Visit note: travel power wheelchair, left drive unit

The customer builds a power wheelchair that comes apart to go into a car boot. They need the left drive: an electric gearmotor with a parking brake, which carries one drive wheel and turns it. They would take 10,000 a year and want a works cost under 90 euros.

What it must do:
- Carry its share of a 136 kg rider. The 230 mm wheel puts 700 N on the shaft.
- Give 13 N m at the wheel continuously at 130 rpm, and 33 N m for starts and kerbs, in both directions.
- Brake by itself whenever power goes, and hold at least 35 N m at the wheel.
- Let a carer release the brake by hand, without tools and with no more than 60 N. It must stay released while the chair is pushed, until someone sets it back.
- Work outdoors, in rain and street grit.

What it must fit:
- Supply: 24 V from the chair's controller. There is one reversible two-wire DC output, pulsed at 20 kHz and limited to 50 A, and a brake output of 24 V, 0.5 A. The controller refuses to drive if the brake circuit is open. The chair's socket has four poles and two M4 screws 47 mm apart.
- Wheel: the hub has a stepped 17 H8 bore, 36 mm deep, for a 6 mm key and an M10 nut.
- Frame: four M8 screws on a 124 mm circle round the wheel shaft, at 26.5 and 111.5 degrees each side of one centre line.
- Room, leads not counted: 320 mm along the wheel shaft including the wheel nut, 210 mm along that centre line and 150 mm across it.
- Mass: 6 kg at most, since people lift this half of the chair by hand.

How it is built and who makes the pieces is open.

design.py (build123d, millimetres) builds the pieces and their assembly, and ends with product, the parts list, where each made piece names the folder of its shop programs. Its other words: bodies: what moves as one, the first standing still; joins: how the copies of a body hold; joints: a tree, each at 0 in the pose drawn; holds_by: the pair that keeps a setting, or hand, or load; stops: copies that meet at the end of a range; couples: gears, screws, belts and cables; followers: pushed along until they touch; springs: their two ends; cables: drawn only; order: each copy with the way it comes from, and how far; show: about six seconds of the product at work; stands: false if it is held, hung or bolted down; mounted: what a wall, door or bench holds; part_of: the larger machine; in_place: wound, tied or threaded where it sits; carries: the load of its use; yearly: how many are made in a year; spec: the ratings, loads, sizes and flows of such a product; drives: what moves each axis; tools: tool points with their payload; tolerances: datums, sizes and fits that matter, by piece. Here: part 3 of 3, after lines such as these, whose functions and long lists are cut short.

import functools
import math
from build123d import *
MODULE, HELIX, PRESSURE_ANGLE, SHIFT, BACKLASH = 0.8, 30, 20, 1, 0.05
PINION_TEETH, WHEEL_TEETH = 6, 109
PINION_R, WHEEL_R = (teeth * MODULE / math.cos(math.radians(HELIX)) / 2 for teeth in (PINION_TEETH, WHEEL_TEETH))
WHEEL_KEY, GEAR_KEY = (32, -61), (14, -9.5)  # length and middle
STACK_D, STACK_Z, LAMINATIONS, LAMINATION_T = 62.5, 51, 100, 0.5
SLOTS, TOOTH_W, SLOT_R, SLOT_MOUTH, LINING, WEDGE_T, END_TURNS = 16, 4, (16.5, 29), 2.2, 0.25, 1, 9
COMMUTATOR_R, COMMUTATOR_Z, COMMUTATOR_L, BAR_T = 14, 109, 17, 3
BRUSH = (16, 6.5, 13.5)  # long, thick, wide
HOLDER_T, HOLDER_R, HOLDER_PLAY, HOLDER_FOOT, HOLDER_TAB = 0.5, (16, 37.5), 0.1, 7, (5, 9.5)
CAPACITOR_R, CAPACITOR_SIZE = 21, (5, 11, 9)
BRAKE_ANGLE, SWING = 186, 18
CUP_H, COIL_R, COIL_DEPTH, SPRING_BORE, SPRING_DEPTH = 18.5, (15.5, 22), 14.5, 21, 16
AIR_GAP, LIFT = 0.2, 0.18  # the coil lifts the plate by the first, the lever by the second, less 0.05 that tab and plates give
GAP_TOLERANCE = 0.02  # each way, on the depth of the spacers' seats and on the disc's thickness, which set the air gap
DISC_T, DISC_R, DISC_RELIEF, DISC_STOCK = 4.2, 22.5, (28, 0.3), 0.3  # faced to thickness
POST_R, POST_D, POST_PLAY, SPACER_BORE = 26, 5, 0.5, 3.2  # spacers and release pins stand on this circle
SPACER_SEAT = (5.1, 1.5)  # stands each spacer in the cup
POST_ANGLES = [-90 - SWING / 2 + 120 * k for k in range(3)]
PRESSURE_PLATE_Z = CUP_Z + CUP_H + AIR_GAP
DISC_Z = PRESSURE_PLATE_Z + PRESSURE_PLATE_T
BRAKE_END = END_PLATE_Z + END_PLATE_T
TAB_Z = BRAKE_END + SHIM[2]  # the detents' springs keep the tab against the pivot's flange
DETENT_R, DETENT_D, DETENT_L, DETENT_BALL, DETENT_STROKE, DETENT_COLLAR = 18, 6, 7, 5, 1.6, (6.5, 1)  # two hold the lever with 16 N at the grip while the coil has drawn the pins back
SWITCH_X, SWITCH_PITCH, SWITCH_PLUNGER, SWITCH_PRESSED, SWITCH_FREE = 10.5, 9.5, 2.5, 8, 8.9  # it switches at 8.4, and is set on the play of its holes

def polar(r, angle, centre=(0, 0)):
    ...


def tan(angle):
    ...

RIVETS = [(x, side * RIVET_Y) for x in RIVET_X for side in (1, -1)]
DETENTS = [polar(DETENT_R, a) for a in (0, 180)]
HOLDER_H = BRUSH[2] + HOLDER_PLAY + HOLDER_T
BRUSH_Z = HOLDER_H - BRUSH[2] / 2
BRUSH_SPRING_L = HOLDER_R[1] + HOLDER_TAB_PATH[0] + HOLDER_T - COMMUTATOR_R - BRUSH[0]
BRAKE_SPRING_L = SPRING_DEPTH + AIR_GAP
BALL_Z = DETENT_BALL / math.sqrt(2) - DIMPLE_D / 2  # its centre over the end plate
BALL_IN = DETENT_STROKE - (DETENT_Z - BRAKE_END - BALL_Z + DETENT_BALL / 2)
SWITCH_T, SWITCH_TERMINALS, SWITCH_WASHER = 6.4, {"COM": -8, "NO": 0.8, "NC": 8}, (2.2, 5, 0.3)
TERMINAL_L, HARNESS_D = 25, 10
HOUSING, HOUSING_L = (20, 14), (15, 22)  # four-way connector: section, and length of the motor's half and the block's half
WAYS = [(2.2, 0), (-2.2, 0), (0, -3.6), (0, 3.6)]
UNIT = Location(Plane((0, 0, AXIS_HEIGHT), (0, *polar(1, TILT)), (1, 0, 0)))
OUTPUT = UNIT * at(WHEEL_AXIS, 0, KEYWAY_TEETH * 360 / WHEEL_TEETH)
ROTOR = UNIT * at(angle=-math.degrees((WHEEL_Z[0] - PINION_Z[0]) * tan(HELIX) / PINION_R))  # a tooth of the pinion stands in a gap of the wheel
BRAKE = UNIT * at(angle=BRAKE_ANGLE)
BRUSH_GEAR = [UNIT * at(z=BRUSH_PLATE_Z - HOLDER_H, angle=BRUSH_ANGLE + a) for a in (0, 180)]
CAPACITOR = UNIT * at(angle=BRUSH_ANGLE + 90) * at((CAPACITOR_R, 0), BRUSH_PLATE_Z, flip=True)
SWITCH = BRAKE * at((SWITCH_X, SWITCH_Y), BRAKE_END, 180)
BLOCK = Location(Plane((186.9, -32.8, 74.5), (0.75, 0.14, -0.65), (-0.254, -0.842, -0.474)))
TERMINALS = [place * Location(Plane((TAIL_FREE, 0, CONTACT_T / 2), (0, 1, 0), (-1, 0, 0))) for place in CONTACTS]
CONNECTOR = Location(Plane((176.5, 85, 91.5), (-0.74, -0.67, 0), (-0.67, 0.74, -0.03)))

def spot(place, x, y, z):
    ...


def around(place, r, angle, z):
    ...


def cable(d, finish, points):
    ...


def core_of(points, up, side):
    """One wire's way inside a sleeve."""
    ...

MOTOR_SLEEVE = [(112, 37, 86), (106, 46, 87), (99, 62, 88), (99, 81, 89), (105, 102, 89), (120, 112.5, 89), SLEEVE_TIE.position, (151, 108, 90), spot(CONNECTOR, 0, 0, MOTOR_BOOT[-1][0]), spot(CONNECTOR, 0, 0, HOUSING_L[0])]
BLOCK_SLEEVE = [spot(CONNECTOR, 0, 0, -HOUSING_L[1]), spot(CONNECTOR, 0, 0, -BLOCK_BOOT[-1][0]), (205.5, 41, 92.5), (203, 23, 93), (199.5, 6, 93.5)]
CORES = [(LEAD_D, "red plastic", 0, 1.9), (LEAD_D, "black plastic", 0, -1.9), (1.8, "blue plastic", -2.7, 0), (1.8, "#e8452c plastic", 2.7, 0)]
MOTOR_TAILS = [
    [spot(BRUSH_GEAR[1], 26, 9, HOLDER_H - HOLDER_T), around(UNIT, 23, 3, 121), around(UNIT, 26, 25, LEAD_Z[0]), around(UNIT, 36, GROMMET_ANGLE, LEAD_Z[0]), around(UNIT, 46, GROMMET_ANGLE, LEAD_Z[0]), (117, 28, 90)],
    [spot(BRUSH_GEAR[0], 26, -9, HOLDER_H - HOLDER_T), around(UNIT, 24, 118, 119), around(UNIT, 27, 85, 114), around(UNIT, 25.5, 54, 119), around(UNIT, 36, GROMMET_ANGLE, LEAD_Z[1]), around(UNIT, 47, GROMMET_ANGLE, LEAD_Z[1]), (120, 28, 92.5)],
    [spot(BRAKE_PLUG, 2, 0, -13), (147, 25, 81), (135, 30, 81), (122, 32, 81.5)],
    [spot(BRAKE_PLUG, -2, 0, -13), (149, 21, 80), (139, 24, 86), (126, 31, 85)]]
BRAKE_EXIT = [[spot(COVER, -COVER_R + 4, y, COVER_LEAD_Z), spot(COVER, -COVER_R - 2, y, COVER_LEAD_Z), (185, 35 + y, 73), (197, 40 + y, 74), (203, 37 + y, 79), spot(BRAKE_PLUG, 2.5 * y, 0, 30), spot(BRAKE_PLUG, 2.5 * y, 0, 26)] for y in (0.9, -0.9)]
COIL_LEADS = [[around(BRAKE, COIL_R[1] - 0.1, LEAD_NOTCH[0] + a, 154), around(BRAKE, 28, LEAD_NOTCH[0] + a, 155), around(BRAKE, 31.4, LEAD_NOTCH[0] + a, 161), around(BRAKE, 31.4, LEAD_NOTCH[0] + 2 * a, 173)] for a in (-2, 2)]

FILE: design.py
# Supply: 24 V from the chair's controller, through the four contacts of the block; breaker and current limit are the chair's.
#   Motor, 14 A rated and 33 A peak, from the controller's H bridge: red and black 14 AWG to the brush holders; a capacitor lies across them, small enough for the bridge's 20 kHz pulses.
#   Brake, 0.4 A, from the controller's brake output: red and blue to the two-way plug, then coil and lever switch in series.
#   The coil's lead lies on the switch's COM and the plug's on NO: the tab presses the plunger, and so closes them, while the lever stands at "engaged". NC stays empty.
#   There is no encoder, board or stop button in the unit; the open brake circuit keeps the controller from driving.
#   The cores end on mated terminals inside the four-way connector, and are drawn as running through it
#   Each brush's braid has slack for 8 mm of wear inside its spring, and is drawn straight
cables = [
    cable(HARNESS_D, "black rubber", MOTOR_SLEEVE),
    cable(HARNESS_D, "black rubber", BLOCK_SLEEVE),
    *[cable(d, finish, tail + core_of(MOTOR_SLEEVE[:-1], up, side) + [spot(CONNECTOR, *way, z) for z in (HOUSING_L[0], 0, -HOUSING_L[1])] + core_of(BLOCK_SLEEVE[1:], up, side)
            + [spot(place, 0, 0, TERMINAL_L + 3), spot(place, 0, 0, TERMINAL_L)]) for (d, finish, up, side), tail, way, place in zip(CORES, MOTOR_TAILS, WAYS, TERMINALS)],
    cable(1.4, "black plastic", COIL_LEADS[0] + [around(BRAKE, 28, 98, 178), around(BRAKE, 24, 85, 180.5), around(BRAKE, 26.5, 62, 181), spot(SWITCH, SWITCH_TERMINALS["COM"] + 0.25, -8.3, SWITCH_T / 2)]),
    cable(1.4, "black plastic", COIL_LEADS[1] + [around(BRAKE, 30, 122, 179.5), around(BRAKE, 29, 150, 180.5), around(BRAKE, 28, 175, 180)] + BRAKE_EXIT[0]),
    cable(1.4, "black plastic", [spot(SWITCH, SWITCH_TERMINALS["NO"], -9.3, SWITCH_T / 2), around(BRAKE, 30, 84, 181), around(BRAKE, 26, 115, 182), around(BRAKE, 25.5, 150, 181.5), around(BRAKE, 25, 180, 180.5)] + BRAKE_EXIT[1]),
    *[cable(0.8, "tinned copper", [spot(CAPACITOR, 0, side * CAPACITOR_SIZE[1] / 2, 2), spot(place, 18, side * 10.5, HOLDER_H - HOLDER_T)]) for place, side in zip(BRUSH_GEAR, (1, -1))],
    *[cable(1.4, "copper", [spot(place, COMMUTATOR_R + BRUSH[0], 0, BRUSH_Z), spot(place, COMMUTATOR_R + BRUSH[0] + BRUSH_SPRING_L, 0, BRUSH_Z)]) for place in BRUSH_GEAR]]


# ---- Product

def made(folder, material, finish, **more):
    return {"folder": folder, "material": material, "finish": finish, **more}


def unit(name, material, finish, grams, **more):
    return {"bought": name, "material": material, "finish": finish, "grams": grams, **more}


def standard(name, finish="zinc steel"):
    return {"bought": name, "finish": finish}


def copies(name, count):
    return [f"{name}-{k + 1}" for k in range(count)]


def put(names, way, travel, **more):
    return {"put": [names] if isinstance(names, str) else names, "from": list(way), "travel": travel, **more}


def direction(place, x, y, z):
    return list(spot(place, x, y, z) - place.position)


BLACK, BRIGHT = "blackened steel", "bright steel"
BEARINGS = {"Output bearing": 6203, "Inboard bearing": 6202, "Front bearing": 6201, "Rear bearing": 6000}
SWITCH_NAME, COMMUTATOR_NAME = "subminiature microswitch 20 x 10 x 6.4, 5 A 250 V, solder", "commutator 28 x 12 x 17, 16 bars"
DETENT_NAME = "press-in ball plunger 6 x 7 with collar, ball 5, stroke 1.6, heavy spring, 14 to 28 N"
NEEDLE_NAME = "drawn cup needle bearing HK0509, 5 x 9 x 9, static rating 2 kN"
FRONT, REAR = (-1, 0, 0), (1, 0, 0)  # from the wheel's side, from the brake's side
MOTOR_AXIS, WHEEL_POINT = list(UNIT.position), list(spot(OUTPUT, 0, 0, WHEEL_KEY[1]))
STACK = copies("Lamination", LAMINATIONS)

product = {
    "name": "Power wheelchair drive gearmotor with parking brake",
    "yearly": 10000,
    "part_of": "power wheelchair", "stands": False, "mounted": ["Inner case-1"],  # bolted to the chair's frame
    "pieces": {
        "Outer case": made("outer_case", "aluminium A380", "aluminium"),
        "Inner case": made("inner_case", "aluminium A380", "aluminium"),
        "Gasket": made("gasket", "card", "#5a2a1e card"),  # oil-proof gasket paper
        "Wheel shaft": made("wheel_shaft", "alloy steel 42CrMo4", BRIGHT),
        "Gear wheel": made("gear_wheel", "case-hardening steel 16MnCr5", "steel"),
        "Armature shaft": made("armature_shaft", "case-hardening steel 16MnCr5", BRIGHT),
        "Lamination": made("lamination", "electrical steel M400-50A", "steel"),
        "Front shield": made("front_shield", "aluminium A380", "aluminium"),
        "Rear shield": made("rear_shield", "aluminium A380", "aluminium"),
        "Motor tube": made("motor_tube", "mild steel S235", "black paint"),
        "Grommet": made("grommet", "rubber EPDM", "black rubber"),
        "Brush plate": made("brush_plate", "bakelite", "#4a2c17 plastic"),
        "Brush holder": made("brush_holder", "brass C260", "brass"),
        "Brush spring": made("brush_spring", "spring steel", "steel"),
        "Brake flange": made("brake_flange", "steel DC01", "zinc steel"),
        "Magnet cup": made("magnet_cup", "free-cutting steel 11SMnPb30", "zinc steel"),
        "Brake spring": made("brake_spring", "spring steel", "steel"),
        "Pressure plate": made("pressure_plate", "mild steel S235", "zinc steel"),

        "Release pin": made("release_pin", "case-hardening steel 16MnCr5", BRIGHT),
        "Friction disc": made("friction_disc", "bakelite", "#4b4036 plastic"),  # a friction compound bound in phenolic
        "Brake hub": made("brake_hub", "sintered steel", "steel"),
        "Spacer": made("spacer", "free-cutting steel 11SMnPb30", "zinc steel"),
        "End plate": made("end_plate", "steel C45", "zinc steel"),
        "Pivot bush": made("pivot_bush", "free-cutting steel 11SMnPb30", "zinc steel"),
        "Release tab": made("release_tab", "case-hardening steel 16MnCr5", "zinc steel"),
        "Lever": made("lever", "structural steel S355", "black paint"),
        "Grip": made("grip", "TPE", "#f7dc1e plastic"),
        "Brake cover": made("brake_cover", "rubber EPDM", "black rubber"),
        "Contact block": made("contact_block", "PA6-GF30 V0", "black plastic"),
        "Contact": made("contact", "brass C260", "nickel", set=True),  # stiff; the chair's socket has the spring fingers
        **{f"{name} {part}": {"bought": f"BEARING {size}", "clearance": "C3"} for name, size in BEARINGS.items() for part in ("inner", "outer")},  # ordered as C3, since the press fits close a normal clearance
        "Dowel": standard("ISO2338 4x12", BRIGHT), "Stop pin": standard("ISO2338 4x8", BRIGHT), "Switch washer": standard("ISO7089 M2"),
        "Case screw": standard("ISO4762 M6x14"), "Motor screw": standard("ISO4762 M5x40"),
        "Frame screw": standard("ISO7380 M8x30", BLACK), "Frame cap screw": standard("ISO4762 M8x30", BLACK), "Frame washer": standard("ISO7089 M8", BLACK),
        "Wheel nut": standard("ISO7040 M10", BLACK), "Through-bolt": standard("ISO4762 M5x110"), "Brush plate screw with thread lock": standard("ISO7045 M3x8"),
        "Brake screw with thread lock": standard("ISO4762 M4x10", BLACK),
        "Cup screw with thread lock": standard("ISO10642 M3x6"), "End plate screw with thread lock": standard("ISO10642 M3x25"),
        "Pivot screw with thread lock": standard("ISO7380 M5x10"), "Lever screw with thread lock": standard("ISO4762 M4x8", BLACK), "Switch screw with thread lock": standard("ISO7045 M2x10"),
        "Block screw": standard("ISO10642 M4x18"), "Block washer": standard("ISO7089 M4"), "Block nut": standard("ISO10511 M4"),
        "Rivet": unit("tubular rivet 2 x 0.3 x 3.5, DIN 7340, brass, grips 2", "brass", "brass", 0.06, set=True),
        "Pinion bearing cup": unit(NEEDLE_NAME, "hardened steel", BRIGHT, 1),
        "Pinion bearing needles": unit(NEEDLE_NAME, "hardened steel", BRIGHT, 1),
        "Pivot shim": unit("shim ring DIN 988 5 x 10 x 0.2", "spring steel", BRIGHT, 0.09),
        "Lever washer": unit("spring lock washer M4, DIN 127 B, 4.1 x 7.6 x 0.9", "spring steel", BLACK, 0.18),
        "Motor washer": unit("spring lock washer M5, DIN 127 B, 5.1 x 9.2 x 1.2", "zinc steel", "zinc steel", 0.36),
        "Case washer": unit("spring lock washer M6, DIN 127 B, 6.1 x 11.8 x 1.6", "zinc steel", "zinc steel", 0.86),
        "Frame spring washer": unit("spring lock washer M8, DIN 127 B, 8.1 x 14.8 x 2", "spring steel", BLACK, 1.64),
        "Wheel washer": unit("wide washer 10.5 x 28 x 2", "mild steel", BLACK, 8.3),
        "Output seal": unit("rotary shaft seal 17 x 35 x 7, type A, nbr", "rubber NBR", "black rubber", 10),
        "Input seal": unit("rotary shaft seal 12 x 28 x 7, type A, nbr", "rubber NBR", "black rubber", 7),
        "Rear seal": unit("lip seal ring for needle bearings 10 x 14 x 3, nbr", "rubber NBR", "black rubber", 0.4),
        "O-ring": unit("O-ring 34 x 2, nbr 70", "rubber NBR", "black rubber", 0.45),
        "Gear key": unit("parallel key DIN6885 A 6 x 6 x 14, steel C45", "steel C45", BRIGHT, 3.6),
        "Wheel key": unit("parallel key DIN6885 A 6 x 6 x 32, steel C45", "steel C45", BRIGHT, 8.7),
        "Gear circlip": unit("shaft circlip DIN 471 20 x 1.2, groove 19 x 1.3", "spring steel", BLACK, 1.3, flexible=True),
        "Bearing circlip": unit("bore circlip DIN 472 32 x 1.2, groove 33.7 x 1.3", "spring steel", BLACK, 2.3, flexible=True),
        "Armature circlip": unit("shaft circlip DIN 471 12 x 1, groove 11.5 x 1.1", "spring steel", BLACK, 0.5, flexible=True),
        "Wheel shaft circlip": unit("shaft circlip DIN 471 17 x 1, groove 16.2 x 1.1", "spring steel", BLACK, 0.8, flexible=True),
        "Case circlip": unit("bore circlip DIN 472 40 x 1.75, groove 42.5 x 1.85", "spring steel", BLACK, 5, flexible=True),
        "Lever pin": unit("slotted spring pin ISO 8752 3 x 6, heavy duty, 6.32 kN", "spring steel", BLACK, 0.2),
        "Detent body": unit(DETENT_NAME, "stainless steel", BRIGHT, 0.5),
        "Detent ball": unit(DETENT_NAME, "hardened steel", BRIGHT, 0.5),
        **{name: unit("cable tie 2.5 x 100, heat-stabilised nylon, 80 N", "pa66", "black plastic", 0.15, flexible=True) for name in ("Lead tie", "Sleeve tie", "Terminal tie")},
        "Wave washer": unit("wave spring washer for bearing 6000, 25.6 x 21.4 x 0.3, 40 N", "spring steel", BRIGHT, 0.37, flexible=True),
        "Stator magnet": unit("arc magnet, ferrite Y30H-2, 78 x 64 x 58, 140 degrees", "ferrite", "dark grey", 171),
        "Slot lining": unit("epoxy resin for slot insulation, 0.25 thick", "resin", "#2f6f9f plastic", 11),
        "Armature winding": unit("enamelled copper wire 1.0, lap winding of 16 coils of 9 turns, 24 V 14 A", "copper", "copper", 240),
        "Slot wedge": unit("vulcanised fibre strip 5.2 x 1", "fibre", "#8a2d22 plastic", 0.33),
        "Commutator hub": unit(COMMUTATOR_NAME, "bakelite", "#3a2418 plastic", 8),
        "Commutator bar": unit(COMMUTATOR_NAME, "copper", "copper", 2.1),
        "Carbon brush": unit("copper-graphite motor brush 6.5 x 13.5 x 16, with lead and keeper hole", "copper graphite", "black", 5),
        "Suppression capacitor": unit("film capacitor 4.7 nF 250 V, radio suppression", "pbt", "#d9b43a plastic", 0.8),
        "Brake coil": unit("potted brake coil 24 V 9.6 W, 1150 turns of 0.224 wire, 60 ohms at 20 C, for 2.4 N m", "copper", "copper", 62),
        "Switch case": unit(SWITCH_NAME, "pbt", "black plastic", 1.3),
        "Switch plunger": unit(SWITCH_NAME, "pbt", "red plastic", 0.02),
        "Switch terminals": unit(SWITCH_NAME, "brass", "silver-plated", 0.28),
        "Cable tie": unit("cable tie 3.6 x 300, nylon, 180 N", "pa66", "black plastic", 1.2, flexible=True),
        "Brake socket": unit("in-line connector, 2-way, 2.8 mm tabs, 6 A", "pa66", "#e6e6d6 plastic", 3),
        "Brake plug": unit("in-line connector, 2-way, 2.8 mm tabs, 6 A", "pa66", "#dcdcd6 plastic", 1.5),
        "Harness socket": unit("in-line connector, 4-way, 6.3 mm tabs, 30 A", "pa66", "white plastic", 7),
        "Harness plug": unit("in-line connector, 4-way, 6.3 mm tabs, 30 A", "pa66", "white plastic", 7),
        "Socket boot": unit("short rubber boot for a 4-way connector", "rubber", "black rubber", 3),
        "Plug boot": unit("long rubber boot for a 4-way connector", "rubber", "black rubber", 8),
        "Sleeved terminal": unit("push-on receptacle clip 6.3 x 0.8, 30 A, with locking dimple and shrink sleeve", "brass", "black plastic", 1.6)},
    "bodies": {
        "frame": ["Inner case-1"],  # the brushes count with it, though their springs feed them as they wear
        "wheel shaft": ["Wheel shaft-1", "Gear wheel-1", "Gear key-1", "Wheel key-1", "Gear circlip-1", "Wheel shaft circlip-1", "Wheel washer-1", "Wheel nut-1", "Output bearing inner-1", "Inboard bearing inner-1"],
        "armature": ["Armature shaft-1", *STACK, "Slot lining-1", "Armature winding-1", *copies("Slot wedge", SLOTS), "Commutator hub-1", *copies("Commutator bar", SLOTS),
                     "Front bearing inner-1", "Armature circlip-1", "Rear bearing inner-1", "Brake hub-1",
                     "Friction disc-1"],  # the disc turns with the hub, and also floats along it
        "pressure plate": ["Pressure plate-1", *copies("Release pin", 2)],
        "lever": ["Release tab-1", "Lever-1", "Lever screw with thread lock-1", "Lever washer-1", "Lever pin-1", "Grip-1", *copies("Detent body", 2)],
        "detent ball 1": ["Detent ball-1"], "detent ball 2": ["Detent ball-2"],
        "plunger": ["Switch plunger-1"]},
    "joins": [
        *[[dowel, "Inner case-1", "press"] for dowel in copies("Dowel", 2)],
        ["Output seal-1", "Outer case-1", "press"], ["Input seal-1", "Front shield-1", "press"], ["Rear seal-1", "Rear shield-1", "press"],  # seals, boots, spring pin and detent are sold oversize and drawn at their nominal size
        ["Output bearing outer-1", "Outer case-1", "press"], ["Pinion bearing cup-1", "Outer case-1", "press"], ["Front bearing outer-1", "Front shield-1", "press"],
        *[[name, "Wheel shaft-1", "press"] for name in ("Gear wheel-1", "Wheel key-1", "Output bearing inner-1", "Inboard bearing inner-1")],
        *[[name, "Armature shaft-1", "press"] for name in (*STACK, "Commutator hub-1", "Front bearing inner-1", "Rear bearing inner-1")],
        ["Brake hub-1", "Armature shaft-1", "glue"],  # retaining compound; the flat carries the torque
        ["Slot lining-1", STACK[0], "glue"],  # epoxy powder, fused onto the whole stack
        ["Armature winding-1", "Slot lining-1", "glue"],  # impregnating varnish, as for the wedges
        *[[wedge, "Armature winding-1", "glue"] for wedge in copies("Slot wedge", SLOTS)],
        *[[magnet, "Motor tube-1", "glue"] for magnet in copies("Stator magnet", 2)],
        *[[bar, "Armature winding-1", "weld"] for bar in copies("Commutator bar", SLOTS)],  # the leads are fused to the risers
        *[[rivet, f"Brush holder-{k // len(RIVETS) + 1}", "stake"] for k, rivet in enumerate(copies("Rivet", 8))],
        ["Suppression capacitor-1", "Brush plate-1", "glue"], ["Brake coil-1", "Magnet cup-1", "glue"],
        *[[pin, "Pressure plate-1", "press"] for pin in copies("Release pin", 2)],
        *[[pin, "End plate-1", "press"] for pin in copies("Stop pin", 2)],
        *[[body, "Release tab-1", "press"] for body in copies("Detent body", 2)],
        ["Lever pin-1", "Lever-1", "press"], ["Grip-1", "Lever-1", "press"],
        ["Brake cover-1", "Magnet cup-1", "press"], ["Cable tie-1", "Brake cover-1", "tie"],
        ["Socket boot-1", "Harness socket-1", "press"], ["Plug boot-1", "Harness plug-1", "press"],
        *[[contact, "Contact block-1", "stake"] for contact in copies("Contact", 4)],
        *[[terminal, contact, "clamp"] for terminal, contact in zip(copies("Sleeved terminal", 4), copies("Contact", 4))]],
    "joints": [
        {"name": "wheel", "type": "hinge", "on": "frame", "moves": "wheel shaft", "at": list(OUTPUT.position), "axis": REAR},
        {"name": "armature", "type": "hinge", "on": "frame", "moves": "armature", "at": MOTOR_AXIS, "axis": REAR},
        {"name": "release", "type": "hinge", "on": "frame", "moves": "lever", "at": list(spot(UNIT, 0, 0, TAB_Z)), "axis": FRONT, "range": [0, SWING], "holds_by": ["Detent ball-1", "End plate-1"]},
        *[{"name": f"detent {k}", "type": "slide", "on": "lever", "moves": f"detent ball {k}", "at": list(spot(BRAKE, *p, BRAKE_END + BALL_Z)), "axis": REAR, "range": [-BALL_IN, DETENT_STROKE - BALL_IN]}
          for k, p in enumerate(DETENTS, 1)],
        {"name": "brake lift", "type": "slide", "on": "frame", "moves": "pressure plate", "at": list(spot(UNIT, 0, 0, DISC_Z)), "axis": FRONT, "range": [0, AIR_GAP]},
        {"name": "switch", "type": "slide", "on": "frame", "moves": "plunger", "at": list(spot(SWITCH, -SWITCH_PLUNGER, SWITCH_PRESSED, SWITCH_T / 2)), "axis": direction(SWITCH, 0, 1, 0), "range": [0, SWITCH_FREE - SWITCH_PRESSED]}],
    "stops": [
        {"joint": "release", "at": 0, "between": ["Release tab-1", "Stop pin-1"]}, {"joint": "release", "at": SWING, "between": ["Release tab-1", "Stop pin-2"]},
        {"joint": "brake lift", "at": 0, "between": ["Pressure plate-1", "Friction disc-1"]}, {"joint": "brake lift", "at": AIR_GAP, "between": ["Pressure plate-1", "Magnet cup-1"]}],
    "couples": [{"follows": "armature", "drive": "wheel", "ratio": -WHEEL_TEETH / PINION_TEETH, "between": ["Armature shaft-1", "Gear wheel-1"]}],
    "followers": [{"joint": "brake lift", "between": ["Release pin-1", "Release tab-1"], "toward": -1},
                  *[{"joint": f"detent {k}", "between": [f"Detent ball-{k}", "End plate-1"], "toward": -1} for k in (1, 2)],
                  {"joint": "switch", "between": ["Switch plunger-1", "Release tab-1"], "toward": 1}],
    "springs": [{"copy": "Brake spring-1", "from": ["frame", list(spot(UNIT, 0, 0, PRESSURE_PLATE_Z - BRAKE_SPRING_L))], "to": ["pressure plate", list(spot(UNIT, 0, 0, PRESSURE_PLATE_Z))]}],
    "drives": [{"joint": "wheel", "by": ["Stator magnet-1", "Armature winding-1"], "rated": 13, "peak": 33, "speed": 780, "brake": True}],  # 130 rpm: 5.6 km/h on a 230 mm wheel
    "tools": [{"on": "Wheel shaft-1", "at": WHEEL_POINT, "payload_kg": 68}],  # half of a 136 kg rider
    "carries": [{"on": ["Wheel shaft-1"], "newtons": 700, "way": [0, 0, 1]}],
    "tolerances": {
        "Magnet cup": {"general": "ISO 2768-mK", "datums": [[POST_R, 0, CUP_H]],
                       "features": [{"at": [*polar(POST_R + (SPACER_BORE + POST_D) / 4, a), CUP_H - SPACER_SEAT[1]], "place": GAP_TOLERANCE} for a in POST_ANGLES]},
        "Friction disc": {"general": "ISO 2768-mK", "datums": [[DISC_R - 1, 0, 0]], "features": [{"at": [DISC_R - 1, 0, DISC_T], "place": GAP_TOLERANCE}]}},
    "cables": cables,
    "order": [
        {"group": "front end", "steps": [{"put": ["Front shield-1"]}, put(["Front bearing inner-1", "Front bearing outer-1"], REAR, 20), put("Bearing circlip-1", REAR, 10)]},
        {"group": "armature with front end", "steps": [
            {"put": ["Armature shaft-1"]}, *[put(name, REAR, 125) for name in STACK],
            {"put": ["Slot lining-1"], "in_place": "poured"},  # dipped hot in fluidised powder
            {"group": "commutator", "steps": [{"put": ["Commutator hub-1", *copies("Commutator bar", SLOTS)]}]}, put("@commutator", REAR, 70),
            {"put": ["Armature winding-1"], "in_place": "wound"},
            *[put(name, direction(ROTOR, 0, 0, 1), 55) for name in copies("Slot wedge", SLOTS)],
            put(["Rear bearing inner-1", "Rear bearing outer-1"], REAR, 50),  # the shaft stands on its collar in a hollow anvil
            put("@front end", FRONT, 70),  # a sleeve through the pilot presses on the bearing's inner ring; the shaft's bare rear end stands on the anvil
            put("Armature circlip-1", FRONT, 50), put("Input seal-1", FRONT, 45)]},
        {"group": "magnet tube", "steps": [{"put": ["Motor tube-1"]}, put(copies("Stator magnet", 2), REAR, 90)]},
        {"group": "brush gear", "steps": [
            {"put": ["Brush plate-1"]}, put(copies("Brush holder", 2), FRONT, 20), put(copies("Rivet", 8), REAR, 10), put("Suppression capacitor-1", FRONT, 15),
            *[put(f"{name}-{k + 1}", direction(place, -1, 0, 0), travel) for k, place in enumerate(BRUSH_GEAR) for name, travel in (("Brush spring", 24), ("Carbon brush", 16))]]},  # a keeper cord goes through each holder and brush
        {"group": "motor", "steps": [
            {"put": ["Rear shield-1"]}, put("Rear seal-1", REAR, 12), put("Wave washer-1", FRONT, 15), put("@brush gear", FRONT, 20), put(copies("Brush plate screw with thread lock", 2), FRONT, 25),
            put("Grommet-1", FRONT, 25), {"put": ["Lead tie-1"], "in_place": "tied"},  # both go on the leads
            put("@magnet tube", FRONT, 40), put("@armature with front end", FRONT, 145),  # the rear bearing slides into its seat, and nothing is pressed in the motor
            put(copies("Through-bolt", 2), REAR, 115),  # the keeper cords hang out of these bolts' holes, and are drawn first
            put("O-ring-1", FRONT, 45), put("Brake hub-1", REAR, 12)]},
        {"group": "output shaft", "steps": [{"put": ["Wheel shaft-1"]}, put(["Output bearing inner-1", "Output bearing outer-1"], FRONT, 85), put("Wheel shaft circlip-1", FRONT, 72)]},
        {"group": "gear half", "steps": [
            {"put": ["Outer case-1"]}, put("Output seal-1", REAR, 45), put(["Pinion bearing cup-1", "Pinion bearing needles-1"], REAR, 35),
            put("@output shaft", REAR, 105), put("Case circlip-1", REAR, 35),  # a sleeve presses on the 6203's outer ring, which no gear hides yet
            put("Gear key-1", direction(OUTPUT, 1, 0, 0), 6), put("Gear wheel-1", REAR, 40), put("Gear circlip-1", REAR, 18),  # gear and 6202 are pressed on with the shaft standing on the end of the wheel's seat
            put(["Inboard bearing inner-1", "Inboard bearing outer-1"], REAR, 15)]},
        {"group": "pressure plate with pins", "steps": [{"put": ["Pressure plate-1"]}, put(copies("Release pin", 2), REAR, 8)]},
        {"group": "magnet", "steps": [{"put": ["Magnet cup-1"]}, put("Brake coil-1", REAR, 20), put("Brake flange-1", FRONT, 10), put(copies("Cup screw with thread lock", 3), FRONT, 12)]},
        {"group": "end plate with stops", "steps": [{"put": ["End plate-1"]}, put(copies("Stop pin", 2), REAR, 8)]},
        {"group": "handle", "steps": [
            {"put": ["Lever-1"]}, put("Lever pin-1", FRONT, 8), put("Release tab-1", FRONT, 8), *[put([f"Detent body-{k}", f"Detent ball-{k}"], FRONT, 10) for k in (1, 2)],
            put("Lever washer-1", FRONT, 5), put("Lever screw with thread lock-1", FRONT, 12)]},  # on the bench, where a straight key reaches the screw
        {"group": "block", "steps": [
            {"put": ["Contact block-1"]}, *[put(name, direction(BLOCK, 0, 0, 1), 35) for name in copies("Contact", 4)],  # each tail is staked behind the flange
            put(copies("Sleeved terminal", 4), direction(BLOCK, 0, 0, -1), 14),
            put(copies("Block screw", 2), direction(BLOCK, 0, 0, -1), 25), put(copies("Block washer", 2), direction(BLOCK, 0, 0, 1), 10), put(copies("Block nut", 2), direction(BLOCK, 0, 0, 1), 10)]},
        {"group": "connector", "steps": [
            {"put": ["Harness socket-1", "Harness plug-1"]}, put("Socket boot-1", direction(CONNECTOR, 0, 0, 1), 20), put("Plug boot-1", direction(CONNECTOR, 0, 0, -1), 20)]},
        {"put": ["Inner case-1"]}, put(copies("Dowel", 2), FRONT, 10), put("Gasket-1", FRONT, 12), put("@gear half", FRONT, 30),  # by hand, over 40 g of gear grease
        put(copies("Case washer", 4), REAR, 10), put(copies("Case screw", 4), REAR, 18),
        put("@motor", REAR, 55, lead=2 * math.pi * PINION_R / tan(HELIX), at=MOTOR_AXIS),  # the armature turns as its pinion slides into mesh; the motor comes off the same way
        put(copies("Motor washer", 3), FRONT, 10), put(copies("Motor screw", 3), FRONT, 45),
        put("@magnet", REAR, 35), put(copies("Brake screw with thread lock", 4), REAR, 14), put("Brake spring-1", REAR, 28), put(copies("Spacer", 3), REAR, 10),
        put("@pressure plate with pins", REAR, 15), put("Friction disc-1", REAR, 12),  # the coil is fed, and holds the plate down while the disc goes on its hub in plain sight
        put("@end plate with stops", REAR, 10), put(copies("End plate screw with thread lock", 3), REAR, 30),
        put("Pivot shim-1", REAR, 5), put("@handle", REAR, 12), put("Pivot bush-1", REAR, 8), put("Pivot screw with thread lock-1", REAR, 12),  # the lift is gauged, and the shim picked
        put(["Switch case-1", "Switch plunger-1", "Switch terminals-1"], REAR, 12), put(copies("Switch washer", 2), REAR, 5), put(copies("Switch screw with thread lock", 2), REAR, 14),
        put("Brake cover-1", REAR, 45), {"put": ["Cable tie-1"], "in_place": "tied"},  # the cover's slot is threaded over the lever first, and the rest stretched on
        put("Grip-1", FRONT, 30),
        put(["Brake socket-1", "Brake plug-1"], (0, 0.5, 0.87), 20), put("@connector", (0, 0, 1), 20), put("@block", (0, -0.6, 0.8), 40),
        {"put": ["Sleeve tie-1", "Terminal tie-1"], "in_place": "tied"},
        put("Wheel key-1", direction(OUTPUT, 1, 0, 0), 10), put("Wheel washer-1", FRONT, 15), put("Wheel nut-1", FRONT, 15),
        *[{"group": f"frame screw {k + 1}", "steps": [{"put": [screw]}, put(f"Frame spring washer-{k + 1}", FRONT, 32), put(f"Frame washer-{k + 1}", FRONT, 32)]}
          for k, screw in enumerate(["Frame screw-1", "Frame screw-2", "Frame cap screw-1", "Frame screw-3"])],
        *[put(f"@frame screw {k + 1}", REAR, 22) for k in range(4)]],
    "show": [
        {"move": {"wheel": 540}, "seconds": 2}, {"move": {"wheel": 180}, "seconds": 1.5},
        {"move": {"release": SWING}, "seconds": 0.7}, {"move": {"wheel": 360}, "seconds": 1.3}, {"move": {"release": 0}, "seconds": 0.7}],
    "spec": {
        "grams": 5300,
        "volts": 24, "watts": 336, "rpm": 3300, "use": "vehicle",  # power taken at the rated torque; the armature's speed unloaded
        "loads": [{"joint": "wheel", "newton_metres": 33}, {"joint": "release", "newtons": 60}],
        "mates": [["Wheel shaft-1", "M10"]]},
}
